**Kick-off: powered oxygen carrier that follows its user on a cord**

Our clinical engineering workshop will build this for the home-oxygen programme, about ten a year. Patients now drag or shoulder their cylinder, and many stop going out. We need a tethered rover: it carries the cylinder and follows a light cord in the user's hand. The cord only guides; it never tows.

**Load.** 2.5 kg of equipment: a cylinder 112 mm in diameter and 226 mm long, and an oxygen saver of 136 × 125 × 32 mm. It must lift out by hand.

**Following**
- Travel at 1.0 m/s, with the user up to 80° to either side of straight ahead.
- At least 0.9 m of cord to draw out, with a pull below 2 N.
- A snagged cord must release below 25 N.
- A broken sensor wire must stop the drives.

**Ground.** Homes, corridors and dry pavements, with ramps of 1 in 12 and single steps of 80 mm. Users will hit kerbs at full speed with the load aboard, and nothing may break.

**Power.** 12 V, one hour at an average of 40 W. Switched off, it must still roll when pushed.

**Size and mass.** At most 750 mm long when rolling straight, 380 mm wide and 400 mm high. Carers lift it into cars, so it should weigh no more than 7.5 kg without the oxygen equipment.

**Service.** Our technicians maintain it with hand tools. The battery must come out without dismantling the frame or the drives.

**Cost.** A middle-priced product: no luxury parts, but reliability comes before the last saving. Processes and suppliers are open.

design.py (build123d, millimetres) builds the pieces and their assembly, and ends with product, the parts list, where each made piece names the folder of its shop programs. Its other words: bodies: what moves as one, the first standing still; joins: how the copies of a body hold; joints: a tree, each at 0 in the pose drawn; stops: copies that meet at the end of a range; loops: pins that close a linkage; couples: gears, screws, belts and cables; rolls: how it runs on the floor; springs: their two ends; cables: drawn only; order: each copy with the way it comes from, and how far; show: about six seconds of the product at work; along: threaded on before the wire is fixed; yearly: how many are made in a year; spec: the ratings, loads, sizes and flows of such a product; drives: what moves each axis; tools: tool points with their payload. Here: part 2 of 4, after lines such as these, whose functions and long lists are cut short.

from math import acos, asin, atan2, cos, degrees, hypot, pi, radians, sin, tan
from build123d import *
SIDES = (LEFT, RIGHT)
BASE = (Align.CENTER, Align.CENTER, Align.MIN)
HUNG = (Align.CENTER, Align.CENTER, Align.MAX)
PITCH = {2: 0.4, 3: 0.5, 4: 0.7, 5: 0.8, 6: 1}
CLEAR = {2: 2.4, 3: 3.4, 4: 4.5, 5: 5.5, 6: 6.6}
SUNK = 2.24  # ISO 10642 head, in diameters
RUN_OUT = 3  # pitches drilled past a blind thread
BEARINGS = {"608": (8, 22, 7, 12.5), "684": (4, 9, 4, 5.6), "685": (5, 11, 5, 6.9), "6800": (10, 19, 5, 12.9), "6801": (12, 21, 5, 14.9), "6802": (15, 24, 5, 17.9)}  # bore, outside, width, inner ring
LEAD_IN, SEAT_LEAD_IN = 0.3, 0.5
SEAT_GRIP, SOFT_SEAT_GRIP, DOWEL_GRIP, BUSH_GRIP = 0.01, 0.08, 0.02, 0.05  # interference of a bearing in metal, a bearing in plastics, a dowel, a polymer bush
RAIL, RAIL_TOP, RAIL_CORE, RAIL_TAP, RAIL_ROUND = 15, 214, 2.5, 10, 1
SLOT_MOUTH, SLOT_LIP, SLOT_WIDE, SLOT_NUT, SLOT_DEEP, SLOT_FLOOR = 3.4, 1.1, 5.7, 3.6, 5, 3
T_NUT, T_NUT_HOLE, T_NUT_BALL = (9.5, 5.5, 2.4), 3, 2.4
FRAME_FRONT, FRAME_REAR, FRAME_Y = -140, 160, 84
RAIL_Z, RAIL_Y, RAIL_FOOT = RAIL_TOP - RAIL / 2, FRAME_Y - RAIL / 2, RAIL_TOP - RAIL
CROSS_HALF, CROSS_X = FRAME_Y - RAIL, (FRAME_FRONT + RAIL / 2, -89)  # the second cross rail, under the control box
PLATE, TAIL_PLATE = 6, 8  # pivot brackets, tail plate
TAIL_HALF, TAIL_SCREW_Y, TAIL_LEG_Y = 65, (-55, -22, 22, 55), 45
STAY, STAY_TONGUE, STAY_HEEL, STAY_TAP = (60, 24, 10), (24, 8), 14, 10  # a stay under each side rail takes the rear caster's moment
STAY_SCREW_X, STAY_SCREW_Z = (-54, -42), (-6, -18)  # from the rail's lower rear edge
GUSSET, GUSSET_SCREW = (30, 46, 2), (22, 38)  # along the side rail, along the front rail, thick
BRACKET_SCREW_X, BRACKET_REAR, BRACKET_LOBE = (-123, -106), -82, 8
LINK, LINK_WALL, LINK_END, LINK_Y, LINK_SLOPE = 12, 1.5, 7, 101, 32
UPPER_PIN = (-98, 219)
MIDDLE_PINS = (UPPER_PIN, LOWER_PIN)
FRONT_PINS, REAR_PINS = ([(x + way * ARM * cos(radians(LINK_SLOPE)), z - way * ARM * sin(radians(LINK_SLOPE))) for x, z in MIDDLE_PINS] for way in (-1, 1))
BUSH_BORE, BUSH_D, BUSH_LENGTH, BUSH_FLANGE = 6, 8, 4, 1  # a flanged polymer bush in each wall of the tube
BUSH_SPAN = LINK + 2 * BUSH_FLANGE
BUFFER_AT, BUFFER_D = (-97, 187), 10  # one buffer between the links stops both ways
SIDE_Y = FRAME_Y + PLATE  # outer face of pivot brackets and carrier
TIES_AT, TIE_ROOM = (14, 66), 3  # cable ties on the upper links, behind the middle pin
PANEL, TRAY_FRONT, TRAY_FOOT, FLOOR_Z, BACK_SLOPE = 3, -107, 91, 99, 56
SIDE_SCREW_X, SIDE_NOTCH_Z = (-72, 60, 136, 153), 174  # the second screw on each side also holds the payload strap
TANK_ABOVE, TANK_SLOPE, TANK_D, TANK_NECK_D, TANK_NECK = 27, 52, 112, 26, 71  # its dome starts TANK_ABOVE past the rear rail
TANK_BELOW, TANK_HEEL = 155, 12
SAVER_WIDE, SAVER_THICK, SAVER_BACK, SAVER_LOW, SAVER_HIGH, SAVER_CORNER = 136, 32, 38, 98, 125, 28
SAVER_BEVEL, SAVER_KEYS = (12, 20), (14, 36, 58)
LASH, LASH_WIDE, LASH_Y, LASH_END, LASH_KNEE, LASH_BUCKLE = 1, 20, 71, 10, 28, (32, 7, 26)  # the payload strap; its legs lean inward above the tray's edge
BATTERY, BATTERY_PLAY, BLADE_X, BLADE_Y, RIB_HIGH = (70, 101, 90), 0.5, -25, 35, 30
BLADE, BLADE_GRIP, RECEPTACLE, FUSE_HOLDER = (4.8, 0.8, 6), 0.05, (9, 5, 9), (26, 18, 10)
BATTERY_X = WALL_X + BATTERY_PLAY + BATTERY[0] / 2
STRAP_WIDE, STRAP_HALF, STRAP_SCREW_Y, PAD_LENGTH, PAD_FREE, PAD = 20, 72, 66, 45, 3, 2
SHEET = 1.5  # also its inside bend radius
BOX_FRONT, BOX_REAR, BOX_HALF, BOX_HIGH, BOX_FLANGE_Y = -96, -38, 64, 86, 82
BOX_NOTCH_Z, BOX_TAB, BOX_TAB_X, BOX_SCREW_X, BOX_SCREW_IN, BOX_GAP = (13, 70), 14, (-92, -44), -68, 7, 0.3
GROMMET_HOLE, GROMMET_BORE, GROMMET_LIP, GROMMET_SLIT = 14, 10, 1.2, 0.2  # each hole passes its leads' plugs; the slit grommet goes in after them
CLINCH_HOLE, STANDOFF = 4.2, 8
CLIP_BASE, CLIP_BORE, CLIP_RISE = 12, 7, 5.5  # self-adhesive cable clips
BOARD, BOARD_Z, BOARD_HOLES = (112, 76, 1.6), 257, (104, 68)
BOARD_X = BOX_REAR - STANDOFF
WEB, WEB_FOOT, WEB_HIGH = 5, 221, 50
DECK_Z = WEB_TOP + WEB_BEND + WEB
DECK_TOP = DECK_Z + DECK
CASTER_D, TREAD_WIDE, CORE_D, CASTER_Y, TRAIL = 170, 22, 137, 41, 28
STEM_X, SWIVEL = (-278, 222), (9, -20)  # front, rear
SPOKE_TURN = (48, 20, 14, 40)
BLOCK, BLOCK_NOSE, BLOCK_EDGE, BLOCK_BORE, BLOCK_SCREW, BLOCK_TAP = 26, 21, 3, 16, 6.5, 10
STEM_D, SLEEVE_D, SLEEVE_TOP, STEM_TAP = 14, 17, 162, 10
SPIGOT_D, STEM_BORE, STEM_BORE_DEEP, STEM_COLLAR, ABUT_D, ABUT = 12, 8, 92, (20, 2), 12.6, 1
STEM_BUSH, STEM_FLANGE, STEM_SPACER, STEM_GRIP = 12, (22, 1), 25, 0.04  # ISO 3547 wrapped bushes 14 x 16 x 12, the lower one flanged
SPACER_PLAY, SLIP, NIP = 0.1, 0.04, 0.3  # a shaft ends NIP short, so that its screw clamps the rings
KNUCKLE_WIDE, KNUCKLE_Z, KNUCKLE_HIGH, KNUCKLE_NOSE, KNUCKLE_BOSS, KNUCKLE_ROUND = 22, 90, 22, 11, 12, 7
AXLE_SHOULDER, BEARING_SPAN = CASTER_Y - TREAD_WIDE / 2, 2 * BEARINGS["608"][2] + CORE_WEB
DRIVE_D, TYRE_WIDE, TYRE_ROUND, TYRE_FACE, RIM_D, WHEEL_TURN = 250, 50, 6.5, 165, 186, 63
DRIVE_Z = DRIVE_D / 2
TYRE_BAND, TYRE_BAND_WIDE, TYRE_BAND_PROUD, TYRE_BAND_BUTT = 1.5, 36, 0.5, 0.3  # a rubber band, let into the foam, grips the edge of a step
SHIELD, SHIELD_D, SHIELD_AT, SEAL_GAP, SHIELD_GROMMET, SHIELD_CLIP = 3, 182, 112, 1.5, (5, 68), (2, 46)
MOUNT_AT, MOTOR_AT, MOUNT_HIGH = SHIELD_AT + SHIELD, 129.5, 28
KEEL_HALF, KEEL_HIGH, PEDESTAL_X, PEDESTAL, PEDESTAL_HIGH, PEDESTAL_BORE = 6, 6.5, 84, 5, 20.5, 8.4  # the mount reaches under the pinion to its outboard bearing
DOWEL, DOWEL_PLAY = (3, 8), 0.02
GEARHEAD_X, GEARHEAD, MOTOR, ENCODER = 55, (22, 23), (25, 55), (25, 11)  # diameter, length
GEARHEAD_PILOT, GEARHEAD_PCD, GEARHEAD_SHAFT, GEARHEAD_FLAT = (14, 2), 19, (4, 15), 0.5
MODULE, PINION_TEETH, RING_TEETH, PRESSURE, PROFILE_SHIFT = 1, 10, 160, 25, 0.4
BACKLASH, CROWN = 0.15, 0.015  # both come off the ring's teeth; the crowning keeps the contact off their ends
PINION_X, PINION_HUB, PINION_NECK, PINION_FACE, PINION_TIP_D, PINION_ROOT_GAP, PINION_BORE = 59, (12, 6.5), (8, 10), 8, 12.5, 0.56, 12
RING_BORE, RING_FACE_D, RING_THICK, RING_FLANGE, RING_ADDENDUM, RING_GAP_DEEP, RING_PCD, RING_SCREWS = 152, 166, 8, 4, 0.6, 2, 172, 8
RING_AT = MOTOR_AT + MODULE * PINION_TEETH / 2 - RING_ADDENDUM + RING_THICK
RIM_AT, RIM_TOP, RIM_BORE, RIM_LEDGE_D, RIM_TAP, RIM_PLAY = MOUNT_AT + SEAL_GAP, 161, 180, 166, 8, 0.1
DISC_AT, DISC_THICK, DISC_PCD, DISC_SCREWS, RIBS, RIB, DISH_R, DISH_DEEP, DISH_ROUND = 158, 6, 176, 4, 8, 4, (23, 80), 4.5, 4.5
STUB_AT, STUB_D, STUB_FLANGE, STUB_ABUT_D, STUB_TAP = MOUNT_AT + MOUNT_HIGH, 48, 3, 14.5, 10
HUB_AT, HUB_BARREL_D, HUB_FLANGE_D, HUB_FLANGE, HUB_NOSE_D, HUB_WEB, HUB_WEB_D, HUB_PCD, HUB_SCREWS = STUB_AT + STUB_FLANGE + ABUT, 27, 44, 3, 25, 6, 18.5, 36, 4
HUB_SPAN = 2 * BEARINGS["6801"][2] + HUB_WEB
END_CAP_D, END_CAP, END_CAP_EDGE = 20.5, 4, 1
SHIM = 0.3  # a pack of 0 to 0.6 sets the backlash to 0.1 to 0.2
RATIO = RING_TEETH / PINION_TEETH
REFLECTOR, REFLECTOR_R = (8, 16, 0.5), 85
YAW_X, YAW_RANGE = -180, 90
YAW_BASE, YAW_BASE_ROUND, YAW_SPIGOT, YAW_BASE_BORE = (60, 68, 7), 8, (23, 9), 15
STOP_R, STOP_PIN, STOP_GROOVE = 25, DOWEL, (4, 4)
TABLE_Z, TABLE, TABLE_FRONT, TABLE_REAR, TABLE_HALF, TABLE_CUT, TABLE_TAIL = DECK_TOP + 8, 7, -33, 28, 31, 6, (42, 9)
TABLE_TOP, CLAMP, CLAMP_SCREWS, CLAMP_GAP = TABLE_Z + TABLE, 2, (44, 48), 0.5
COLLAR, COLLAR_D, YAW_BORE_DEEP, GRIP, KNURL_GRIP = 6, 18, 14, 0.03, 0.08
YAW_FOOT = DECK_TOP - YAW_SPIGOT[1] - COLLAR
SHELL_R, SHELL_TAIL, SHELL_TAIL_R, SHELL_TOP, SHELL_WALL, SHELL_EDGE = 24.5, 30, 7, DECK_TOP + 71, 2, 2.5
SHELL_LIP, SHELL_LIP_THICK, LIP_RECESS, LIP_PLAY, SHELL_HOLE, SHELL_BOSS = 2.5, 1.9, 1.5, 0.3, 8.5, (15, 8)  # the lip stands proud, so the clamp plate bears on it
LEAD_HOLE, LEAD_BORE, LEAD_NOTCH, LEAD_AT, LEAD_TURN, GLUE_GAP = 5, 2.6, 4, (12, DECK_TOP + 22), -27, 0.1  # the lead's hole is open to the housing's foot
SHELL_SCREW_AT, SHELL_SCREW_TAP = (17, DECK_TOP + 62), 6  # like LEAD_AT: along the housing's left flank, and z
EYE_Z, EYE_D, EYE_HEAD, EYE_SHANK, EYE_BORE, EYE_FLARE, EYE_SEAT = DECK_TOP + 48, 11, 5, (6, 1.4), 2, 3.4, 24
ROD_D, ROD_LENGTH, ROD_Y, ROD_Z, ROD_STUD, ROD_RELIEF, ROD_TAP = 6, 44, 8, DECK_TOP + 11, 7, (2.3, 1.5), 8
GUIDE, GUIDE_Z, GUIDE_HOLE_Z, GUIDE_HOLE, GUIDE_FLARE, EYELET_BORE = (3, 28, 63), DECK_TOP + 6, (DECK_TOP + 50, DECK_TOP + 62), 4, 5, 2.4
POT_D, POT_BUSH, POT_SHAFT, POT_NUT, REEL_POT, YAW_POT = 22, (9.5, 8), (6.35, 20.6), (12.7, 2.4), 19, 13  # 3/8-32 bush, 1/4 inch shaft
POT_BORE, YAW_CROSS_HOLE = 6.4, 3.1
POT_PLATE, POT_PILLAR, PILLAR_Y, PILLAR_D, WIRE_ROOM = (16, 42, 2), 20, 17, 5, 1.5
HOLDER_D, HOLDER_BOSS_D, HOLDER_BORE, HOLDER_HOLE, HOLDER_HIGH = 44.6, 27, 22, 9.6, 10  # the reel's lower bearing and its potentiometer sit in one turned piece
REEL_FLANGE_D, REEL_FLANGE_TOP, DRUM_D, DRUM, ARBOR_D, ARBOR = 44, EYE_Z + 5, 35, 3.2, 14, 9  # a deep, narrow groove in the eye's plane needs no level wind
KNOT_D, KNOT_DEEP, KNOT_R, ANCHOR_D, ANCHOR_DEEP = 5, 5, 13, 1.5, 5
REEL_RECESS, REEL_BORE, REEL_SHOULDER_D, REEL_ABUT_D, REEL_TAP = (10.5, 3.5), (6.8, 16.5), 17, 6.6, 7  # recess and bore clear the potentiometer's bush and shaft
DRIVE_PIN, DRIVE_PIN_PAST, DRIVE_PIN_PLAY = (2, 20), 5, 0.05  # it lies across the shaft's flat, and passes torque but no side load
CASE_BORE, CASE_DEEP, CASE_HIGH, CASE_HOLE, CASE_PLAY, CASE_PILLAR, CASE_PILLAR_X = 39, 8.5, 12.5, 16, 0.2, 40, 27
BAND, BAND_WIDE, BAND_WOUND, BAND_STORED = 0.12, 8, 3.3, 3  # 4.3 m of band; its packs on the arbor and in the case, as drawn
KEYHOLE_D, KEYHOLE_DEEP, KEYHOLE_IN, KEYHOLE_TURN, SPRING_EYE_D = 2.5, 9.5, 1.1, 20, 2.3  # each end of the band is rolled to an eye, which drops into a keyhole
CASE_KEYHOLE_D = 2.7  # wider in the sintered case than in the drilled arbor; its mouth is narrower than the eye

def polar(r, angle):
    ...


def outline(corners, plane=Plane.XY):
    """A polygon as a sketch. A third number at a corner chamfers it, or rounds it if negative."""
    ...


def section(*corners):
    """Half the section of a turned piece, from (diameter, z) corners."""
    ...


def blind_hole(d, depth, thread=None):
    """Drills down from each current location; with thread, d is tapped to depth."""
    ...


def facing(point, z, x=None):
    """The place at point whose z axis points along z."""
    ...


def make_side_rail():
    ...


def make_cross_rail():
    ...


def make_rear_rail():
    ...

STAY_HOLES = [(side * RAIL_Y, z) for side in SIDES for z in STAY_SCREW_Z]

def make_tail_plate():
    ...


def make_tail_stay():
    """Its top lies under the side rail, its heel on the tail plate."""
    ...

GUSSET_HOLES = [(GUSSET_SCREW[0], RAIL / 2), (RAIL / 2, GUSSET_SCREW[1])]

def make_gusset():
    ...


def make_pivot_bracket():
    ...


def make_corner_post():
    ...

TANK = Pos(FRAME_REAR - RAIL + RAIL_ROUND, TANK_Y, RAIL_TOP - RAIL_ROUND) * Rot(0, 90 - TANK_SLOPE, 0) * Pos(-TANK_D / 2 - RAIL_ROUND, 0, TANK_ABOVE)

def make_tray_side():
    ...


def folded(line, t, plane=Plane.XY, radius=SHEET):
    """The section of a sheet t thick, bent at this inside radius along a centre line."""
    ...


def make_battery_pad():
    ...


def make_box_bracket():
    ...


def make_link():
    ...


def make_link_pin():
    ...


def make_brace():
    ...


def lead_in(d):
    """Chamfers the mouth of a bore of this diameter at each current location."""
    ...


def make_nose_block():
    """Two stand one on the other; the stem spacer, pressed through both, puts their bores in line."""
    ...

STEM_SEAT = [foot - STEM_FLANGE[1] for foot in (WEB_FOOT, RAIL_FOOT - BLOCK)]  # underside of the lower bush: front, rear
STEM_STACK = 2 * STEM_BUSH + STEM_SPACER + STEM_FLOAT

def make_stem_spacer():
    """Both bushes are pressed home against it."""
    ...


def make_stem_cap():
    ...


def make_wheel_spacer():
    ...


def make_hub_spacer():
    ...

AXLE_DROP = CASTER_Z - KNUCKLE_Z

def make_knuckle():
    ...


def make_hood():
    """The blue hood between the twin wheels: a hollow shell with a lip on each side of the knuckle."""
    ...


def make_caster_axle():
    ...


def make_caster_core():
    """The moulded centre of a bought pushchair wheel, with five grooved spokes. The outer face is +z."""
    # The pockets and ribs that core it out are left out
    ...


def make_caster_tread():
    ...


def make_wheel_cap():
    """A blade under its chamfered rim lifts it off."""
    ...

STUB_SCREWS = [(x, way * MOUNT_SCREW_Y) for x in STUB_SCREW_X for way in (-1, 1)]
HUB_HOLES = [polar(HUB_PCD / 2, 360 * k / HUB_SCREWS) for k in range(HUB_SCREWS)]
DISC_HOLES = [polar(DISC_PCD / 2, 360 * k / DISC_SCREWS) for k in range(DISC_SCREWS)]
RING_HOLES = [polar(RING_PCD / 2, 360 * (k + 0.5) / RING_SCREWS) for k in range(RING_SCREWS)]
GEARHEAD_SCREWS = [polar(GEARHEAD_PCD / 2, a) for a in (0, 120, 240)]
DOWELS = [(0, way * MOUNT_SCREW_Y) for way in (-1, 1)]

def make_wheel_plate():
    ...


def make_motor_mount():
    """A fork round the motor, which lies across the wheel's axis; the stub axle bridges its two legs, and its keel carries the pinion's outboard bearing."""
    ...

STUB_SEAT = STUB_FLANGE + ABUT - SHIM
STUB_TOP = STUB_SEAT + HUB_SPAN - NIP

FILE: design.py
def make_stub_axle():
    journal, seat = BEARINGS["6801"][0], STUB_SEAT
    with BuildPart() as stub:
        revolve(section((0, 0), (STUB_D, 0), (STUB_D, STUB_FLANGE, LEAD_IN), (STUB_ABUT_D, STUB_FLANGE), (STUB_ABUT_D, seat), (journal, seat), (journal, STUB_TOP, 0.5), (0, STUB_TOP)), Axis.Z)
        with Locations((0, 0, STUB_TOP)):
            blind_hole(5, STUB_TAP, thread=True)
        with Locations(*STUB_SCREWS):
            Hole(CLEAR[3] / 2)
        with Locations(*DOWELS):
            Hole((DOWEL[0] + DOWEL_PLAY) / 2)
    return stub.part


def make_hub():
    _, seat, wide, _ = BEARINGS["6801"]
    seat, face, top, nose = seat - SEAT_GRIP, DISC_AT - HUB_AT, DISC_AT + DISC_THICK - HUB_AT, HUB_NOSE_D - SLIP
    with BuildPart() as hub:
        revolve(section((seat, 0, LEAD_IN), (HUB_BARREL_D, 0, LEAD_IN), (HUB_BARREL_D, face - HUB_FLANGE), (HUB_FLANGE_D, face - HUB_FLANGE), (HUB_FLANGE_D, face), (nose, face), (nose, top, 0.5),
                        (seat, top, LEAD_IN), (seat, wide + HUB_WEB), (HUB_WEB_D, wide + HUB_WEB), (HUB_WEB_D, wide), (seat, wide)), Axis.Z)
        with Locations(*HUB_HOLES):
            Hole(CLEAR[3] / 2)
    return hub.part


def make_end_cap():
    with BuildPart() as cap:
        revolve(section((0, 0), (STUB_ABUT_D, 0), (STUB_ABUT_D, ABUT), (END_CAP_D, ABUT), (END_CAP_D, END_CAP, END_CAP_EDGE), (0, END_CAP)), Axis.Z)
        with Locations((0, 0, END_CAP)):
            CounterSinkHole(CLEAR[5] / 2, SUNK * 5 / 2, counter_sink_angle=90)
    return cap.part


def dish():
    """The hollow between two ribs of the wheel disc."""
    with BuildSketch() as sketch:
        Circle(DISH_R[1])
        Circle(DISH_R[0], mode=Mode.SUBTRACT)
        with PolarLocations(0, RIBS):
            Rectangle(RIM_D, RIB, align=(Align.MIN, Align.CENTER), mode=Mode.SUBTRACT)
    with BuildSketch() as one:
        add(sketch.faces().sort_by_distance((*polar(DISH_R[1], 180 / RIBS), 0))[0])
        fillet(one.vertices(), DISH_ROUND)
    return one.sketch


def make_wheel_disc():
    step, spigot, edge = RIM_TOP - DISC_AT, RIM_LEDGE_D - RIM_PLAY, RIM_D - 0.4
    with BuildPart() as disc:
        revolve(section((HUB_NOSE_D, 0, LEAD_IN), (spigot, 0, 0.5), (spigot, step), (edge, step), (edge, DISC_THICK, 0.5), (HUB_NOSE_D, DISC_THICK)), Axis.Z)
        hollow = dish()
        with BuildSketch(Plane.XY.offset(DISC_THICK)):
            with PolarLocations(0, RIBS):
                add(hollow)
        extrude(amount=-DISH_DEEP, mode=Mode.SUBTRACT)
        with Locations(*DISC_HOLES):
            Hole(CLEAR[3] / 2)
        with Locations(*HUB_HOLES):
            Hole(3 / 2)
    return disc.part


def make_rim():
    top, ledge = RIM_TOP - RIM_AT, RING_AT - RIM_AT
    with BuildPart() as rim:
        revolve(section((RIM_BORE, 0, 0.5), (RIM_D, 0, 0.5), (RIM_D, top, 0.5), (RIM_LEDGE_D, top, 0.5), (RIM_LEDGE_D, ledge), (RIM_BORE, ledge)), Axis.Z)
        with Locations(*[(*at, top) for at in DISC_HOLES], *[Pos(*at, ledge) * Rot(180, 0, 0) for at in RING_HOLES]):
            blind_hole(3, RIM_TAP, thread=True)
    return rim.part


TYRE_D, TYRE_BED_D, TYRE_SHOULDER = DRIVE_D - 2 * TYRE_BAND_PROUD, DRIVE_D - 2 * TYRE_BAND, (TYRE_WIDE - TYRE_BAND_WIDE) / 2


def make_tyre():
    near, far, r = TYRE_SHOULDER, TYRE_WIDE - TYRE_SHOULDER, -TYRE_ROUND
    with BuildPart() as tyre:
        revolve(section((RIM_D, 0), (TYRE_D, 0, r), (TYRE_D, near), (TYRE_BED_D, near), (TYRE_BED_D, far), (TYRE_D, far), (TYRE_D, TYRE_WIDE, r), (RIM_D, TYRE_WIDE)), Axis.Z)
    return tyre.part


TYRE_BAND_ARC = 360 - degrees(2 * TYRE_BAND_BUTT / DRIVE_D)


def make_tyre_band():
    with BuildPart() as band:
        revolve(section((TYRE_BED_D, 0), (DRIVE_D, 0), (DRIVE_D, TYRE_BAND_WIDE), (TYRE_BED_D, TYRE_BAND_WIDE)), Axis.Z, TYRE_BAND_ARC)
    return band.part


PITCH_R = MODULE * PINION_TEETH / 2
BASE_R = PITCH_R * cos(radians(PRESSURE))


def half_tooth(r):
    """Half the angle, in radians, that a tooth of the pinion spans at radius r."""
    involute = lambda r: tan(acos(BASE_R / r)) - acos(BASE_R / r)
    return (pi / 2 + 2 * PROFILE_SHIFT * tan(radians(PRESSURE))) / PINION_TEETH + involute(PITCH_R) - involute(r)


def ring_gap(r):
    """At radius r the ring is a rack that rolls on the pinion's circle r / RATIO. Gives its flank's angle, and the radius of the round that ends the gap."""
    roll, along = r / RATIO, (4 * r - RING_BORE - RING_FACE_D) / (RING_FACE_D - RING_BORE)
    flank, half = acos(BASE_R / roll), roll * half_tooth(roll) + BACKLASH / 2 + CROWN * along ** 2
    apex = roll + half / tan(flank) - (PITCH_R - RING_ADDENDUM + RING_GAP_DEEP)
    return flank, apex / (1 / sin(flank) - 1)


GAP_RADII = (RING_BORE / 2 - 0.5, (RING_BORE + RING_FACE_D) / 4, RING_FACE_D / 2 + 0.5)


def gap_section(r):
    (flank, foot), floor, top = ring_gap(r), RING_THICK - RING_GAP_DEEP, RING_THICK + 0.2
    y, z = foot * cos(flank), floor + foot * (1 - sin(flank))
    mouth = y + (top - z) * tan(flank)
    with BuildSketch(Plane.YZ.offset(r)) as sketch:
        with BuildLine():
            ThreePointArc((-y, z), (0, floor), (y, z))
            Polyline((y, z), (mouth, top), (-mouth, top), (-y, z))
        make_face()
    return sketch.sketch


def make_ring_gear(teeth=True):
    """The face gear of the 16:1 right-angle pair, with its teeth on the +z face. Their flanks twist from 17 degrees inside to 29 outside; the contact ratio is 1.3."""
    edge = RIM_BORE - RIM_PLAY
    with BuildPart() as ring:
        revolve(section((RING_BORE, 0), (edge, 0, 0.5), (edge, RING_FLANGE), (RING_FACE_D, RING_FLANGE), (RING_FACE_D, RING_THICK), (RING_BORE, RING_THICK)), Axis.Z)
        with Locations(*RING_HOLES):
            Hole(CLEAR[3] / 2)
        if teeth:
            gap = Solid.make_loft([gap_section(r).wire() for r in GAP_RADII])
            with PolarLocations(0, RING_TEETH):
                add(gap, mode=Mode.SUBTRACT)
    return ring.part


PINION_LENGTH = PINION_HUB[1] + PINION_NECK[1] + PINION_FACE
PINION_SEAT = PEDESTAL_X - PINION_X


def pinion_teeth():
    root, tip = PITCH_R + (PROFILE_SHIFT - 1.25) * MODULE, PINION_TIP_D / 2
    half = lambda r: half_tooth(r) if r > root else pi / PINION_TEETH - PINION_ROOT_GAP / 2 / root
    with BuildSketch(Plane.XY.offset(PINION_LENGTH)) as sketch:
        with BuildLine():
            for k in range(PINION_TEETH):
                at = lambda r, way, k=k: polar(r, 360 * k / PINION_TEETH + way * degrees(half(r)))
                for way in (-1, 1):
                    Line(at(root, way), at(BASE_R, way))
                    for low, high in ((BASE_R, PITCH_R), (PITCH_R, tip)):
                        ThreePointArc(at(low, way), at((low + high) / 2, way), at(high, way))
                ThreePointArc(at(tip, -1), at(tip, 0), at(tip, 1))
                Line(at(root, 1), at(root, -1, k + 1))
        make_face()
    return sketch.sketch


def make_pinion(teeth=True):
    """It is carried at both ends: by the gearhead's shaft, and by a journal in the outboard bearing."""
    (hub_d, hub), (neck_d, neck), (journal, _, wide, abut_d) = PINION_HUB, PINION_NECK, BEARINGS["684"]
    with BuildPart() as pinion:
        revolve(section((0, 0), (hub_d, 0, LEAD_IN), (hub_d, hub), (neck_d, hub), (neck_d, PINION_LENGTH), (abut_d, PINION_LENGTH), (abut_d, PINION_SEAT), (journal, PINION_SEAT),
                        (journal, PINION_SEAT + wide, LEAD_IN), (0, PINION_SEAT + wide)), Axis.Z)
        if teeth:
            extrude(pinion_teeth(), PINION_FACE, dir=(0, 0, -1))
        else:
            with Locations((0, 0, PINION_LENGTH)):
                Cylinder(PINION_TIP_D / 2, PINION_FACE, align=HUNG)
        with Locations(Rot(180, 0, 0)):
            blind_hole(GEARHEAD_SHAFT[0], PINION_BORE)
        with Locations(facing((hub_d / 2, 0, hub / 2), (1, 0, 0))):
            Hole(3 / 2, hub_d / 2)
    return pinion.part


# ---------------------------------------------------------------- winch

STOP_SWEEP = YAW_RANGE - degrees((STOP_GROOVE[0] - STOP_PIN[0]) / 2 / STOP_R)
PILLARS = [(0, side * PILLAR_Y) for side in SIDES]
TABLE_PILLARS = [*PILLARS, (CASE_PILLAR_X, 0)]


def stop_groove():
    with BuildSketch() as sketch:
        SlotArc(Edge.make_three_point_arc(*[polar(STOP_R, a) for a in (180 - STOP_SWEEP, 180, 180 + STOP_SWEEP)]), STOP_GROOVE[0])
    return sketch.sketch


def make_yaw_base():
    (length, wide, high), (spigot_d, spigot), (_, seat, deep, _) = YAW_BASE, YAW_SPIGOT, BEARINGS["6800"]
    with BuildPart() as base:
        with BuildSketch():
            RectangleRounded(length, wide, YAW_BASE_ROUND)
        extrude(amount=high)
        Cylinder(spigot_d / 2, spigot, align=HUNG)
        Hole(YAW_BASE_BORE / 2)
        with Locations((0, 0, high), Pos(0, 0, -spigot) * Rot(180, 0, 0)):
            Hole((seat - SOFT_SEAT_GRIP) / 2, deep)
            lead_in(seat - SOFT_SEAT_GRIP)
        extrude(Plane.XY.offset(high) * stop_groove(), STOP_GROOVE[1], dir=(0, 0, -1), mode=Mode.SUBTRACT)
        with Locations(*[(*at, high) for at in PILLARS]):
            CounterSinkHole(CLEAR[3] / 2, SUNK * 3 / 2, counter_sink_angle=90)
    return base.part


SHELL_LEAN = degrees(acos((SHELL_R - SHELL_TAIL_R) / SHELL_TAIL))


def flank(along, z):
    """A place on the flat left flank of the winch housing; its z axis points outward."""
    return Rot(0, 0, -SHELL_LEAN) * facing((SHELL_R, along, z), (1, 0, 0))


def drop(grow=0, z=0):
    """The winch housing's plan, grown outward by grow."""
    front, tail = SHELL_R + grow, SHELL_TAIL_R + grow
    (fx, fy), (tx, ty) = polar(front, SHELL_LEAN), polar(tail, SHELL_LEAN)
    with BuildSketch(Plane.XY.offset(z)) as sketch:
        with BuildLine():
            ThreePointArc((fx, fy), (-front, 0), (fx, -fy))
            Line((fx, -fy), (SHELL_TAIL + tx, -ty))
            ThreePointArc((SHELL_TAIL + tx, -ty), (SHELL_TAIL + tail, 0), (SHELL_TAIL + tx, ty))
            Line((SHELL_TAIL + tx, ty), (fx, fy))
        make_face()
    return sketch.sketch


def table_profile():
    half = [(*TABLE_TAIL, -3), (TABLE_REAR, TABLE_HALF, -3), (TABLE_FRONT, TABLE_HALF, TABLE_CUT)]
    return outline(half + [(x, -y, r) for x, y, r in half[::-1]])


WINCH_FLOOR = TABLE_TOP - LIP_RECESS
CLAMP_Z = WINCH_FLOOR + SHELL_LIP_THICK
CLAMP_HOLES = [(i * CLAMP_SCREWS[0] / 2, j * CLAMP_SCREWS[1] / 2) for i in (-1, 1) for j in (-1, 1)]


def make_yaw_table():
    with BuildPart() as table:
        extrude(table_profile(), TABLE)
        extrude(drop(SHELL_LIP + LIP_PLAY, TABLE), LIP_RECESS, dir=(0, 0, -1), mode=Mode.SUBTRACT)
        Hole(BEARINGS["6800"][0] / 2)
        with Locations(*CLAMP_HOLES):
            Hole(3 / 2)
        with Locations(*[Pos(*at) * Rot(180, 0, 0) for at in TABLE_PILLARS]):
            CounterSinkHole(CLEAR[3] / 2, SUNK * 3 / 2, counter_sink_angle=90)
        with Locations((-STOP_R, 0)):
            Hole((STOP_PIN[0] - DOWEL_GRIP) / 2)
        with Locations(*[facing((TABLE_FRONT, side * ROD_Y, ROD_Z - TABLE_Z), (-1, 0, 0)) for side in SIDES]):
            blind_hole(3, ROD_TAP, thread=True)
    return table.part


def make_clamp_plate():
    with BuildPart() as plate:
        extrude(table_profile(), CLAMP)
        extrude(drop(CLAMP_GAP), CLAMP, dir=(0, 0, 1), mode=Mode.SUBTRACT)
        with Locations(*CLAMP_HOLES):
            Hole(CLEAR[3] / 2)
    return plate.part


COLLAR_SCREW_Z = (COLLAR - ABUT) / 2


def make_yaw_shaft():
    """The upper bearing is pressed on against the shoulder; the knurled end is pressed into the table."""
    (d, _, wide, _), seat, top = BEARINGS["6800"], TABLE_Z - ABUT - YAW_FOOT, WINCH_FLOOR - YAW_FOOT
    with BuildPart() as shaft:
        revolve(section((0, 0), (d, 0, LEAD_IN), (d, seat - wide - 1), (d + SEAT_GRIP, seat - wide), (d + SEAT_GRIP, seat), (ABUT_D, seat), (ABUT_D, seat + ABUT),
                        (d + KNURL_GRIP, seat + ABUT), (d + KNURL_GRIP, top, 0.5), (0, top)), Axis.Z)
        with Locations(Rot(180, 0, 0)):
            blind_hole(POT_BORE, YAW_BORE_DEEP)
        with Locations(facing((d / 2, 0, COLLAR_SCREW_Z), (1, 0, 0))):
            Hole(YAW_CROSS_HOLE / 2, d / 2)
    return shaft.part


def make_yaw_collar():
    bore = BEARINGS["6800"][0] + SPACER_PLAY
    with BuildPart() as collar:
        revolve(section((bore, 0), (COLLAR_D, 0), (COLLAR_D, COLLAR - ABUT, LEAD_IN), (ABUT_D, COLLAR - ABUT), (ABUT_D, COLLAR), (bore, COLLAR)), Axis.Z)
        with Locations(facing((COLLAR_D / 2, 0, COLLAR_SCREW_Z), (1, 0, 0))):
            Hole(3 / 2, COLLAR_D / 2)
    return collar.part


def make_pot_plate():
    with BuildPart() as plate:
        with BuildSketch():
            SlotOverall(POT_PLATE[1], POT_PLATE[0], rotation=90)
        extrude(amount=POT_PLATE[2])
        Hole(POT_BUSH[0] / 2 + 0.1)
        with Locations(*PILLARS):
            Hole(CLEAR[3] / 2)
    return plate.part


HOLDER_Z, CASE_Z = WINCH_FLOOR + POT_PILLAR, WINCH_FLOOR + CASE_PILLAR
REEL_Z, REEL_BEARING_Z = HOLDER_Z + HOLDER_HIGH - BEARINGS["6802"][2], SHELL_TOP - SHELL_BOSS[1]  # undersides of the reel's two bearings
REEL_TOP, REEL_FLANGE_FOOT = REEL_BEARING_Z + BEARINGS["685"][2] - NIP - REEL_Z, BEARINGS["6802"][2] + ABUT
DRIVE_PIN_Y = POT_SHAFT[0] / 2 - GEARHEAD_FLAT + DRIVE_PIN_PLAY + DRIVE_PIN[0] / 2
DRIVE_PIN_DEEP = DRUM_D / 2 + DRIVE_PIN_PAST + 1
ARBOR_KEYHOLE, CASE_KEYHOLE = (polar(r, KEYHOLE_TURN) for r in (ARBOR_D / 2 - KEYHOLE_IN, CASE_BORE / 2 + KEYHOLE_IN))


def make_reel_holder():
    """The potentiometer hangs under it by its nut; its rim centres the housing, and so the reel's upper bearing."""
    (_, seat, wide, _), floor = BEARINGS["6802"], POT_PLATE[2]
    seat, hole, ledge = seat - SEAT_GRIP, HOLDER_HOLE, HOLDER_HIGH - wide
    with BuildPart() as holder:
        revolve(section((hole, 0), (HOLDER_D, 0), (HOLDER_D, floor, SEAT_LEAD_IN), (HOLDER_BOSS_D, floor), (HOLDER_BOSS_D, HOLDER_HIGH, LEAD_IN), (seat, HOLDER_HIGH, LEAD_IN), (seat, ledge),
                        (HOLDER_BORE, ledge), (HOLDER_BORE, floor), (hole, floor)), Axis.Z)
        with Locations(*PILLARS):
            Hole(CLEAR[3] / 2)
    return holder.part


def make_reel():
    """Cord groove below, the spring's arbor above, a journal at each end. The cord passes through its anchor hole to a knot in a pocket."""
    (foot_d, _, foot, _), journal, (recess_d, recess) = BEARINGS["6802"], BEARINGS["685"][0], REEL_RECESS
    cord, web, seat = EYE_Z - REEL_Z, REEL_FLANGE_TOP - REEL_Z, REEL_BEARING_Z - REEL_Z
    with BuildPart() as reel:
        revolve(section((0, recess), (recess_d, recess), (recess_d, 0), (foot_d + BUSH_GRIP, 0, LEAD_IN), (foot_d + BUSH_GRIP, foot), (REEL_SHOULDER_D, foot), (REEL_SHOULDER_D, REEL_FLANGE_FOOT),
                        (REEL_FLANGE_D, REEL_FLANGE_FOOT), (REEL_FLANGE_D, cord - DRUM / 2), (DRUM_D, cord - DRUM / 2), (DRUM_D, cord + DRUM / 2), (REEL_FLANGE_D, cord + DRUM / 2),
                        (REEL_FLANGE_D, web), (ARBOR_D, web), (ARBOR_D, web + ARBOR), (REEL_ABUT_D, web + ARBOR), (REEL_ABUT_D, seat), (journal, seat), (journal, REEL_TOP, LEAD_IN), (0, REEL_TOP)), Axis.Z)
        with Locations(Rot(180, 0, 0)):
            blind_hole(*REEL_BORE)
        with Locations((0, 0, REEL_TOP)):
            blind_hole(3, REEL_TAP, thread=True)
        with Locations(facing((DRUM_D / 2, DRIVE_PIN_Y, cord), (1, 0, 0))):
            blind_hole(DRIVE_PIN[0] - BUSH_GRIP, DRIVE_PIN_DEEP)
        with Locations(facing((0, -DRUM_D / 2, cord), (0, -1, 0))):
            blind_hole(ANCHOR_D, ANCHOR_DEEP)
        with Locations(Pos(0, -KNOT_R, REEL_FLANGE_FOOT) * Rot(180, 0, 0)):
            blind_hole(KNOT_D, KNOT_DEEP)
        with Locations((*ARBOR_KEYHOLE, web + ARBOR)):
            blind_hole(KEYHOLE_D, KEYHOLE_DEEP)
    return reel.part


CASE_SCREW = Pos(0, 0, -CASE_Z) * flank(*SHELL_SCREW_AT) * Pos(0, 0, -SHELL_WALL - CASE_PLAY)


def make_spring_case():
    """It is turned seven times clockwise, seen from above, to tension the spring, and then screwed to its pillar."""
    with BuildPart() as case:
        extrude(drop(-SHELL_WALL - CASE_PLAY), CASE_HIGH, dir=(0, 0, 1))
        Hole(CASE_BORE / 2, CASE_DEEP)
        Hole(CASE_HOLE / 2)
        with Locations(CASE_KEYHOLE):
            Hole(CASE_KEYHOLE_D / 2)
        with Locations((CASE_PILLAR_X, 0)):
            Hole(CLEAR[3] / 2)
        with Locations(CASE_SCREW):
            blind_hole(2 - PITCH[2], SHELL_SCREW_TAP + RUN_OUT * PITCH[2])  # printed at the core size, then tapped M2
    return case.part


def make_winch_housing():
    top, (boss_d, boss), (_, seat, wide, _) = SHELL_TOP - WINCH_FLOOR, SHELL_BOSS, BEARINGS["685"]
    with BuildPart() as housing:
        extrude(drop(), top, dir=(0, 0, 1))
        fillet(housing.edges().group_by(Axis.Z)[-1], SHELL_EDGE)
        extrude(drop(SHELL_LIP), SHELL_LIP_THICK, dir=(0, 0, 1))
        extrude(drop(-SHELL_WALL), top - SHELL_WALL, dir=(0, 0, 1), mode=Mode.SUBTRACT)
        with Locations((0, 0, top)):
            Cylinder(boss_d / 2, boss, align=HUNG)
            Hole(SHELL_HOLE / 2)
        with Locations((0, 0, top - boss)):
            Cylinder((seat - SOFT_SEAT_GRIP) / 2, wide, align=BASE, mode=Mode.SUBTRACT)
        with Locations(facing((-EYE_SEAT, 0, EYE_Z - WINCH_FLOOR), (-1, 0, 0))):
            Cylinder(EYE_D / 2 + 0.3, SHELL_WALL, align=BASE, mode=Mode.SUBTRACT)
            Hole((EYE_SHANK[0] + GLUE_GAP) / 2, 2 * SHELL_WALL)
        with Locations(Pos(0, 0, -WINCH_FLOOR) * flank(*LEAD_AT)):
            Hole(LEAD_HOLE / 2, 2 * SHELL_WALL)
            Box(LEAD_NOTCH, LEAD_AT[1] - WINCH_FLOOR, 4 * SHELL_WALL, align=(Align.CENTER, Align.MAX, Align.CENTER), mode=Mode.SUBTRACT)
        with Locations(Pos(0, 0, -WINCH_FLOOR) * flank(*SHELL_SCREW_AT)):
            CounterSinkHole(CLEAR[2] / 2, SUNK * 2 / 2, 2 * SHELL_WALL, counter_sink_angle=90)
    return housing.part


def make_cord_eye():
    shank = EYE_SHANK[0]
    with BuildPart() as eye:
        revolve(section((EYE_BORE, -EYE_SHANK[1], (EYE_FLARE - EYE_BORE) / 2), (shank, -EYE_SHANK[1], LEAD_IN), (shank, 0), (EYE_D, 0), (EYE_D, EYE_HEAD, -3.5), (EYE_BORE, EYE_HEAD)), Axis.Z)
    return eye.part


def make_guide_rod():
    relief_d, relief = ROD_RELIEF
    with BuildPart() as rod:
        revolve(section((0, -ROD_STUD), (3, -ROD_STUD, 0.4), (3, -relief), (relief_d, -relief), (relief_d, 0), (ROD_D, 0), (ROD_D, ROD_LENGTH), (0, ROD_LENGTH)), Axis.Z)
        with Locations((0, 0, ROD_LENGTH)):
            blind_hole(3, ROD_TAP, thread=True)
    return rod.part


def make_guide_plate():
    thick, wide, high = GUIDE
    with BuildPart() as plate:
        with BuildSketch():
            RectangleRounded(wide, high, 1, align=(Align.CENTER, Align.MIN))
        extrude(amount=thick)
        with Locations(*[(side * ROD_Y, ROD_Z - GUIDE_Z) for side in SIDES]):
            Hole(CLEAR[3] / 2)
        with Locations(*[(0, z - GUIDE_Z, thick) for z in GUIDE_HOLE_Z]):
            CounterSinkHole(GUIDE_HOLE / 2, GUIDE_FLARE / 2, counter_sink_angle=90)
    return plate.part


# ---------------------------------------------------------------- bought parts

def make_tube(bore, outside, length):
    with BuildPart() as tube:
        Cylinder(outside / 2, length, align=BASE)
        Hole(bore / 2)
    return tube.part


def make_screw(kind, d, length):
    head = {"cap": [({2: 3.8, 3: 5.5, 4: 7}.get(d), 0), ({2: 3.8, 3: 5.5, 4: 7}.get(d), d, 0.1 * d)],
            "button": [(1.9 * d, 0), (1.9 * d, 0.1 * d), (1.5 * d, 0.35 * d), (0.8 * d, 0.55 * d)],
            "sunk": [(SUNK * d, 0)], "set": []}[kind]
    neck = (d, -(SUNK - 1) * d / 2 * (kind == "sunk"))
    top = (head or [neck])[-1][1]
    with BuildPart() as screw:
        revolve(section((0, -length), (d, -length, 0.12 * d), neck, *head, (0, top)), Axis.Z)
        with BuildSketch(Plane.XY.offset(top)):
            RegularPolygon((0.4 if kind == "cap" else 0.28) * d, 6, major_radius=False)
        extrude(amount=-0.4 * d, mode=Mode.SUBTRACT)
    return screw.part


def make_nut(d, flats, high, collar=0):
    with BuildPart() as nut:
        with BuildSketch():
            RegularPolygon(flats / 2, 6, major_radius=False)
        extrude(amount=high)
        Cylinder(0.45 * flats, high + collar, align=BASE)
        Hole(d / 2)
    return nut.part


def make_bearing(size):
    # Inner and outer ring; the balls, which also locate one in the other endwise, are left out
    bore, outside, wide, inner = BEARINGS[size]
    return make_tube(bore, inner, wide), make_tube(inner + 0.4, outside, wide)


def make_turned(*corners):
    with BuildPart() as part:
        revolve(section(*corners), Axis.Z)
    return part.part


def make_grommet(wall, hole=GROMMET_HOLE, bore=GROMMET_BORE, lip=GROMMET_LIP):
    d = hole + 2 * lip
    with BuildPart() as grommet:
        revolve(section((bore, -lip), (d, -lip, 0.5), (d, 0), (hole, 0), (hole, wall), (d, wall), (d, wall + lip, 0.5), (bore, wall + lip)), Axis.Z)
        Box(d, GROMMET_SLIT, 4 * (wall + lip), align=(Align.MIN, Align.CENTER, Align.CENTER), mode=Mode.SUBTRACT)
    return grommet.part


def make_dowel(d, length):
    return make_turned((0, 0), (d, 0, d / 10), (d, length, d / 10), (0, length))


def make_slot_nut():
    """It bears on the slot's lips with z = 0; its ball presses on the slot's floor."""
    with BuildPart() as nut:
        with Locations((-T_NUT_HOLE, 0)):
            Box(*T_NUT, align=(Align.MIN, Align.CENTER, Align.MIN))
        with Locations((T_NUT[0] - T_NUT_HOLE - T_NUT_BALL, 0, SLOT_DEEP - SLOT_LIP - T_NUT_BALL / 2)):
            Sphere(T_NUT_BALL / 2)
        Hole(3 / 2)
    return nut.part


def make_eyelet():
    shank, flare = GUIDE_HOLE - GLUE_GAP, (GUIDE_FLARE - GUIDE_HOLE) / 2
    return make_turned((EYELET_BORE, 0, -0.4), (shank, 0), (shank, GUIDE[0] - flare), (shank + 2 * flare, GUIDE[0]), (EYELET_BORE, GUIDE[0], -0.8))


def make_reflector():
    with BuildPart() as reflector:
        Box(*REFLECTOR, align=BASE)
    return reflector.part


def make_flatted_shaft(d, start, end, flat, flat_length):
    with BuildPart() as shaft:
        with Locations((0, 0, start)):
            Cylinder(d / 2, end - start, align=BASE)
        with Locations((d / 2, 0, end)):
            Box(2 * flat, d, flat_length, align=HUNG, mode=Mode.SUBTRACT)
    return shaft.part


def make_gearhead():
    with BuildPart() as gearhead:
        Cylinder(GEARHEAD[0] / 2, GEARHEAD[1], align=HUNG)
        Cylinder(GEARHEAD_PILOT[0] / 2 - SLIP / 2, GEARHEAD_PILOT[1], align=BASE)
        Hole(GEARHEAD_SHAFT[0] / 2 + 0.03, 8)
        with Locations(*GEARHEAD_SCREWS):
            Hole(2 / 2, 4)
    return gearhead.part


def make_motor():
    with BuildPart() as motor:
        Cylinder(MOTOR[0] / 2, MOTOR[1], align=HUNG)
        chamfer(motor.edges().filter_by(GeomType.CIRCLE), 0.5)
    return motor.part


def make_encoder():
    with BuildPart() as encoder:
        Cylinder(ENCODER[0] / 2, ENCODER[1], align=HUNG)
        chamfer(encoder.edges().group_by(Axis.Z)[0], 1)
    return encoder.part


def make_pot(length):
    """Its mounting face is z = 0; three solder lugs point along +x."""
    with BuildPart() as pot:
        Cylinder(POT_D / 2, length, align=HUNG)
        Cylinder(POT_BUSH[0] / 2, POT_BUSH[1], align=BASE)
        with Locations((0, 0, POT_BUSH[1])):
            Hole(POT_SHAFT[0] / 2 + 0.03, POT_BUSH[1] + 4)
        with Locations(*[(POT_D / 2 + 1, y, -length / 2) for y in (-3, 0, 3)]):
            Box(5, 0.5, 2)
    return pot.part


def make_pillar(length):
    with BuildPart() as pillar:
        with BuildSketch():
            RegularPolygon(PILLAR_D / 2, 6, major_radius=False)
        extrude(amount=length)
        Hole(3 / 2)
    return pillar.part

def make_spring():
    """A constant-force band, wound backward on the arbor inside its case. It has 23 turns, of which the 7th to the 16th are used.

    Seen from above it runs clockwise from the arbor outward, so the cord winds it up as it turns the reel anticlockwise."""
    # The coils that lie close on the arbor and on the case's wall are drawn as two packs
    arbor, wall = ARBOR_D / 2 + 0.02, CASE_BORE / 2 - 0.02
    wound, stored = arbor + BAND_WOUND, wall - BAND_STORED
    with BuildPart() as spring:
        with BuildSketch():
            Circle(wall)
            Circle(stored, mode=Mode.SUBTRACT)
            Circle(wound)
            Circle(arbor, mode=Mode.SUBTRACT)
            with BuildLine():
                for inside in (0, BAND):
                    RadiusArc((wound - BAND - inside, 0), (-stored - 2 * BAND + inside, 0), (wound + stored + BAND) / 2 - inside)
                Line((wound - BAND, 0), (wound - 2 * BAND, 0))
                Line((-stored - 2 * BAND, 0), (-stored - BAND, 0))
            make_face()
            with Locations(ARBOR_KEYHOLE, CASE_KEYHOLE):
                Circle(SPRING_EYE_D / 2)
                Circle(SPRING_EYE_D / 2 - BAND, mode=Mode.SUBTRACT)
        extrude(amount=BAND_WIDE)
    return spring.part


def make_battery():
    """Upright, with its blades on top."""
    deep, high, wide = BATTERY
    with BuildPart() as battery:
        with BuildSketch():
            RectangleRounded(deep, wide, 3)
        extrude(amount=high)
        with Locations(*[(BLADE_X, side * BLADE_Y, high) for side in SIDES]):
            Box(*BLADE, align=BASE)
    return battery.part


def make_receptacle():
    with BuildPart() as receptacle:
        Box(*RECEPTACLE, align=BASE)
        Box(BLADE[0], BLADE[1] - BLADE_GRIP, BLADE[2], align=BASE, mode=Mode.SUBTRACT)
    return receptacle.part


def make_cable_clip():
    """It sticks on with z = 0; the wires run along x."""
    with BuildPart() as clip:
        Box(CLIP_BASE, CLIP_BASE, CLIP_RISE - CLIP_BORE / 2 - 0.5, align=BASE)
        with Locations(facing((0, 0, CLIP_RISE), (1, 0, 0))):
            Cylinder(CLIP_BORE / 2 + 1, 4)
            Hole(CLIP_BORE / 2)
    return clip.part


def make_cable_tie(wide, deep, room):
    """Drawn tight round a link or pillar, whose length is z, and the wires on its +y side."""
    with BuildPart() as tie:
        with BuildSketch():
            with Locations((0, room / 2)):
                RectangleRounded(wide + 2, deep + room + 2, 1)
                Rectangle(wide, deep + room, mode=Mode.SUBTRACT)
            with Locations((0, deep / 2 + room + 2)):
                Rectangle(4.5, 3)
        extrude(amount=1.25, both=True)
    return tie.part


def make_toggle():
    with BuildPart() as toggle:
        revolve(section((0, 0), (6, 0), (6, 5), (2.5, 5), (3, 13, 1), (0, 13)), Axis.Z)
        Box(13, 8, 10, align=HUNG)
        Box(10, 0.8, 14, align=HUNG)
    return toggle.part


def make_lamp():
    with BuildPart() as lamp:
        revolve(section((0, 0), (3.8, 0), (3.8, 1), (3, 1), (3, 5.3, -1.4), (0, 5.3)), Axis.Z)
        with GridLocations(2.54, 0, 2, 1):
            Box(0.5, 0.5, 4, align=HUNG)
    return lamp.part


def make_plug(length, wide, high):
    """A mated pair of keyed wire plugs, or an in-line fuse holder, along z."""
    with BuildPart() as plug:
        Box(wide, high, length)
        chamfer(plug.edges(), 1)
        with Locations((0, high / 2, 0)):
            Box(wide / 2, 2, length / 2)
    return plug.part


def make_tank():
    r = TANK_D / 2
    shoulder = r * sin(acos(TANK_NECK_D / TANK_D))
    with BuildPart() as tank:
        with BuildSketch(Plane.XZ) as half:
            with BuildLine():
                Polyline((TANK_NECK_D / 2, shoulder), (TANK_NECK_D / 2, TANK_NECK), (0, TANK_NECK), (0, -TANK_BELOW), (r, -TANK_BELOW), (r, 0))
                RadiusArc((r, 0), (TANK_NECK_D / 2, shoulder), -r)
            make_face()
            fillet(half.vertices().sort_by_distance((r, -TANK_BELOW, 0))[0], TANK_HEEL)
        revolve(axis=Axis.Z)
    return tank.part


def make_saver():
    """The oxygen saver, in the cylinder's own frame; its hollow back lies on the cylinder."""
    near = 0.5 - TANK_D / 2
    far, low, high = near + SAVER_WIDE, SAVER_LOW - TANK_BELOW, SAVER_HIGH - TANK_BELOW
    drop_by, run = SAVER_BEVEL
    bevel = Pos(run / 2 - SAVER_BACK - SAVER_THICK, near, low - drop_by / 2) * Rot(degrees(atan2(high - low, SAVER_WIDE)), 0, 0) * Rot(0, -degrees(atan2(drop_by, run)), 0)
    with BuildPart() as saver:
        extrude(outline([(near, -TANK_BELOW), (far, -TANK_BELOW), (far, high, -SAVER_CORNER), (near, low, -2)], Plane.YZ.offset(-SAVER_BACK)), SAVER_THICK, dir=(-1, 0, 0))
        with Locations(bevel):
            Box(3 * SAVER_THICK, 3 * SAVER_WIDE, SAVER_THICK, align=BASE, mode=Mode.SUBTRACT)
        Cylinder(TANK_D / 2, 3 * TANK_BELOW, mode=Mode.SUBTRACT)
        with Locations(*[bevel * Pos(-2, y) for y in SAVER_KEYS]):
            Cylinder(4, 2)
    return saver.part


def make_payload_strap():
    """It lies square to the cylinder, across the saver's face. The origin is midway between the two screws that hold its ends."""
    high = SAVER_BACK + SAVER_THICK + (Vector(SIDE_SCREW_X[1], 0, RAIL_Z) - TANK.position).dot(TANK.x_axis.direction)
    leg = FRAME_Y + PANEL + LASH / 2
    side = [(leg, -LASH_END), (leg, LASH_KNEE), (LASH_Y, high + LASH / 2)]
    with BuildPart() as strap:
        extrude(folded(side + [(-y, h) for y, h in side[::-1]], LASH), LASH_WIDE / 2, both=True)
        with Locations((0, high + (LASH + LASH_BUCKLE[1]) / 2, 0)):
            Box(*LASH_BUCKLE)
        with Locations(facing((0, 0, 0), (1, 0, 0))):
            Hole(CLEAR[3] / 2)
    return strap.part


# ---------------------------------------------------------------- places

def across(at, side, y, way=1):
    """At (x, z), y from the centre plane on that side; z points outward, or inward if way is -1."""
    return facing((at[0], side * y, at[1]), (0, side * way, 0))


def upright(y):
    """A flat piece drawn in x and z, from y toward the left."""
    return facing((0, y, 0), (0, -1, 0))


def lift(z):
    return Pos(0, 0, z)


FLIP = Rot(180, 0, 0)
DRIVES = [across((0, DRIVE_Z), side, 0) for side in SIDES]
WHEELS = [drive * Rot(0, 0, WHEEL_TURN) for drive in DRIVES]
GEARHEADS = [drive * facing((GEARHEAD_X, 0, MOTOR_AT), (1, 0, 0), (0, 0, 1)) for drive in DRIVES]
CASTERS = [Pos(x, 0, KNUCKLE_Z) * Rot(0, 0, turn) for x, turn in zip(STEM_X, SWIVEL)]
HUBS = [caster * across((TRAIL, AXLE_DROP), side, AXLE_SHOULDER) for caster in CASTERS for side in SIDES]
CORES = [hub * Pos(0, 0, TREAD_WIDE / 2) * Rot(0, 0, turn) for hub, turn in zip(HUBS, SPOKE_TURN)]
WINCH = Pos(YAW_X, 0, 0)
POTS = [WINCH * lift(DECK_Z - POT_PILLAR - POT_PLATE[2]), WINCH * lift(HOLDER_Z)]  # yaw, reel
POT_TIES = [WINCH * Pos(*PILLARS[0], DECK_Z - POT_PILLAR / 2) * Rot(0, 0, -90), WINCH * Pos(CASE_PILLAR_X, 0, LEAD_AT[1] + 6) * Rot(0, 0, 90)]
CONTROL_BOARD = facing((BOARD_X, 0, BOARD_Z), (-1, 0, 0), (0, -1, 0))
BOX_TOP = RAIL_TOP + BOX_HIGH
GUIDE_X = YAW_X + TABLE_FRONT - ROD_LENGTH
STRAP_SCREWS = [(BATTERY_X, side * STRAP_SCREW_Y) for side in SIDES]
PADS = [Pos(BATTERY_X, 0, FLOOR_Z + BATTERY[2]), *[across((BATTERY_X, FLOOR_Z + BATTERY[2] / 2), side, BATTERY[1] / 2) for side in SIDES]]
BRACKET_X = BOX_REAR - SHEET
CORNERS = [Pos(FRAME_REAR - RAIL, side * CROSS_HALF, RAIL_Z) * Rot(0, 0, 135 + 45 * side) for side in SIDES]
CORNER_SCREWS = [corner * place for corner in CORNERS for place in (facing((BOX_NOTCH_Z[0], 0, 0), (0, 1, 0)), facing((0, BOX_NOTCH_Z[0], 0), (1, 0, 0)))]
STAY_SCREWS = [Pos(FRAME_REAR + x, side * RAIL_Y, RAIL_FOOT) for side in SIDES for x in STAY_SCREW_X]
GUSSET_SCREWS = [Pos(FRAME_FRONT + x, side * (FRAME_Y - y), RAIL_TOP) * Rot(0, 0, turn) for side in SIDES for (x, y), turn in zip(GUSSET_HOLES, (0, 90))]
# Pivots, seven a side: middle, front and rear pair, then the buffer. Each stands on the face that it is screwed to.
PIVOTS = [place for side in SIDES for place in (*[across(at, side, SIDE_Y) for at in (*MIDDLE_PINS, *FRONT_PINS)], *[across(at, side, SHIELD_AT, -1) for at in REAR_PINS], across(BUFFER_AT, side, SIDE_Y))]
PIVOT_WALLS = 2 * [PLATE, PLATE, WEB, WEB, SHIELD, SHIELD, PLATE]
SWIVELS = [Pos(x, 0, seat) for x, seat in zip(STEM_X, STEM_SEAT)]
YAW_BEARINGS = [WINCH * lift(z) for z in (DECK_TOP - YAW_SPIGOT[1], DECK_TOP + YAW_BASE[2] - BEARINGS["6800"][2])]
WHEEL_BEARINGS = [hub * lift(z) for hub in HUBS for z in (0, BEARING_SPAN - BEARINGS["608"][2])]
HUB_BEARINGS = [drive * lift(HUB_AT + z) for drive in DRIVES for z in (0, HUB_SPAN - BEARINGS["6801"][2])]
AXLE_ENDS, STEM_ENDS = [drive * lift(HUB_AT + HUB_SPAN) for drive in DRIVES], [swivel * lift(STEM_STACK) for swivel in SWIVELS]
PINION_BEARINGS = [place * lift(PEDESTAL_X - GEARHEAD_X) for place in GEARHEADS]
MOTOR_PLUG = [(-107, 247), (-93, 261)]  # its two ends, x and z
PLUG_Y, BATTERY_PLUG = 86, (-52, -31, BOX_TOP + 5)
SENSOR_PLUG, SENSOR_PLUGS = (14, 7, 5), (facing((-104, -38, 226), (0, 0, 1)), facing((-58, 8, BOX_TOP + 4), (1, 0, 0)))  # yaw, reel
BATTERY_AT = facing((BATTERY_X, BATTERY[1] / 2, FLOOR_Z + BATTERY[2] / 2), (0, -1, 0))
BLADES = [BATTERY_AT * Pos(BLADE_X, side * BLADE_Y, BATTERY[1]) for side in SIDES]  # plus, minus
FUSE_AT = (BATTERY_AT * Pos(BLADE_X, 0, BATTERY[1] + 7)).position
UPPER_LINKS = [Pos(UPPER_PIN[0], side * LINK_Y, UPPER_PIN[1]) * Rot(0, LINK_SLOPE, 0) for side in SIDES]
BOX_CLIPS = {"left": (-52, 242), "right": (52, 242), "battery": (BATTERY_PLUG[1], 266), "reel": (12, 284)}  # y and z on the box's back

if __name__ == "__main__":
    side_rail, pivot_bracket, corner_post, tray_side, box_bracket = make_side_rail(), make_pivot_bracket(), make_corner_post(), make_tray_side(), make_box_bracket()
    battery_pad, reflector, receptacle, cable_clip = make_battery_pad(), make_reflector(), make_receptacle(), make_cable_clip()
    cable_tie, pot_tie = make_cable_tie(LINK, LINK, TIE_ROOM), make_cable_tie(PILLAR_D, PILLAR_D / cos(radians(30)), WIRE_ROOM)
    cross_rail, tail_stay, brace, slot_nut, dowel, stem_cap, tyre_band = make_cross_rail(), make_tail_stay(), make_brace(), make_slot_nut(), make_dowel(*DOWEL), make_stem_cap(), make_tyre_band()
    gusset, link, link_pin, nose_block, knuckle, hood, caster_axle = make_gusset(), make_link(), make_link_pin(), make_nose_block(), make_knuckle(), make_hood(), make_caster_axle()
    caster_core, caster_tread, wheel_cap, wheel_spacer, stem_spacer = make_caster_core(), make_caster_tread(), make_wheel_cap(), make_wheel_spacer(), make_stem_spacer()
    wheel_plate, motor_mount, stub_axle, hub, hub_spacer, end_cap = make_wheel_plate(), make_motor_mount(), make_stub_axle(), make_hub(), make_hub_spacer(), make_end_cap()
    wheel_disc, rim, tyre, ring_gear, pinion, guide_rod = make_wheel_disc(), make_rim(), make_tyre(), make_ring_gear(), make_pinion(), make_guide_rod()
    gearhead, motor, encoder, pillar, toggle, motor_plug, sensor_plug = make_gearhead(), make_motor(), make_encoder(), make_pillar(POT_PILLAR), make_toggle(), make_plug(22, 9, 8), make_plug(*SENSOR_PLUG)
    gearhead_shaft = make_flatted_shaft(GEARHEAD_SHAFT[0], -7.9, GEARHEAD_SHAFT[1], GEARHEAD_FLAT, 11)
    pot_shaft = make_flatted_shaft(POT_SHAFT[0], -3.9, POT_SHAFT[1], GEARHEAD_FLAT, 12)
    inner, outer = ({size: make_bearing(size)[k] for size in BEARINGS} for k in (0, 1))
    button = {length: make_screw("button", 3, length) for length in (6, 8, 10, 16, 20)}
    cap = {size: make_screw("cap", *size) for size in ((2, 6), (3, 8), (3, 10), (3, 12), (3, 16), (3, 30), (4, 10), (4, 12), (4, 16), (4, 30))}
    sunk = {size: make_screw("sunk", *size) for size in ((2, 6), (3, 6), (3, 10), (3, 16), (4, 12), (4, 16), (5, 12))}
    grub = {size: make_screw("set", *size) for size in ((3, 4), (3, 6), (4, 6))}
    axle_screw, pivot_screw = make_screw("button", 5, 10), make_screw("button", 4, 35)
    washer = {3: make_tube(3.2, 7, 0.5), 4: make_tube(4.3, 9, 0.8), 5: make_tube(5.3, 10, 1)}
    shim = make_tube(BEARINGS["6801"][0] + SPACER_PLAY, STUB_ABUT_D, SHIM)
    nut, switch_nut, lock_nut, pot_nut = make_nut(3, 5.5, 2.4), make_nut(6, 8, 1.6), make_nut(4, 7, 3.2, 1.8), make_nut(POT_BUSH[0], *POT_NUT)
    clinch = make_turned((3, -0.9), (CLINCH_HOLE, -0.9), (CLINCH_HOLE, 0), (6.3, 0), (6.3, 1.5), (3, 1.5))
    bush = make_turned((BUSH_BORE, 0), (LINK, 0), (LINK, BUSH_FLANGE), (BUSH_D + BUSH_GRIP, BUSH_FLANGE), (BUSH_D + BUSH_GRIP, BUSH_LENGTH, LEAD_IN), (BUSH_BORE, BUSH_LENGTH))
    seat, (flange_d, flange) = BLOCK_BORE + STEM_GRIP, STEM_FLANGE
    flanged_bush = make_turned((STEM_D, 0, SEAT_LEAD_IN), (flange_d, 0), (flange_d, flange), (seat, flange), (seat, STEM_BUSH, LEAD_IN), (STEM_D, STEM_BUSH))
    stem_bush = make_turned((STEM_D, 0, LEAD_IN), (seat, 0, LEAD_IN), (seat, STEM_BUSH), (STEM_D, STEM_BUSH))
    buffer, standoff, box_grommet, wheel_grommet = make_tube(BUSH_BORE, BUFFER_D, BUSH_SPAN), make_tube(3, CLINCH_HOLE, STANDOFF), make_grommet(SHEET), make_grommet(SHIELD)
    flat_r = GEARHEAD_SHAFT[0] / 2 - GEARHEAD_FLAT, POT_SHAFT[0] / 2 - GEARHEAD_FLAT

    assembly = Compound(children=[
        *[facing((FRAME_FRONT, side * RAIL_Y, RAIL_Z), (1, 0, 0)) * side_rail for side in SIDES],  # Side rail
        *[facing((x, -CROSS_HALF, RAIL_Z), (0, 1, 0)) * cross_rail for x in CROSS_X],  # Cross rail
        facing((FRAME_REAR - RAIL / 2, -CROSS_HALF, RAIL_Z), (0, 1, 0)) * make_rear_rail(),  # Rear rail-1
        *[upright(y) * Pos(*UPPER_PIN) * pivot_bracket for y in (-FRAME_Y, SIDE_Y)],  # Pivot bracket
        *[across((x, RAIL_Z), side, SIDE_Y) * cap[3, 30] for side in SIDES for x in CROSS_X],  # Corner screw
        *[across((x, RAIL_Z), side, SIDE_Y) * cap[3, 10] for side in SIDES for x in BRACKET_SCREW_X],  # Bracket screw
        *[across((x, RAIL_Z), side, FRAME_Y - SLOT_LIP, -1) * slot_nut for side in SIDES for x in (*BRACKET_SCREW_X, *SIDE_SCREW_X)],  # Side nut
        *[Pos(BRACKET_X - BOX_NOTCH_Z[0], side * RAIL_Y, RAIL_TOP - SLOT_LIP) * FLIP * slot_nut for side in SIDES],  # Top nut
        *[place * gusset for place in (Pos(FRAME_FRONT, -FRAME_Y, RAIL_TOP), Pos(FRAME_FRONT, FRAME_Y, RAIL_TOP + GUSSET[2]) * FLIP)],  # Gusset
        *[place * lift(GUSSET[2]) * button[6] for place in GUSSET_SCREWS],  # Gusset screw
        *[place * lift(-SLOT_LIP) * FLIP * slot_nut for place in GUSSET_SCREWS],  # Gusset nut
        *[facing((FRAME_REAR - SLOT_LIP, y, RAIL_Z), (-1, 0, 0)) * slot_nut for y in TAIL_SCREW_Y],  # Tail nut
        facing((FRAME_REAR + TAIL_PLATE, 0, RAIL_FOOT), (-1, 0, 0), (0, -1, 0)) * make_tail_plate(),  # Tail plate-1
        *[facing((FRAME_REAR + TAIL_PLATE, y, RAIL_Z), (1, 0, 0)) * cap[3, 12] for y in TAIL_SCREW_Y],  # Tail screw
        *[facing((FRAME_REAR + TAIL_PLATE, side * RAIL_Y, RAIL_Z), (1, 0, 0)) * cap[3, 16] for side in SIDES],  # End screw
        *[upright(side * RAIL_Y) * Pos(FRAME_REAR, RAIL_FOOT) * tail_stay for side in SIDES],  # Tail stay
        *[facing((FRAME_REAR + TAIL_PLATE, y, RAIL_FOOT + z), (1, 0, 0)) * cap[4, 16] for y, z in STAY_HOLES],  # Heel screw
        *[place * lift(-STAY_TONGUE[1]) * FLIP * cap[3, 12] for place in STAY_SCREWS],  # Stay screw
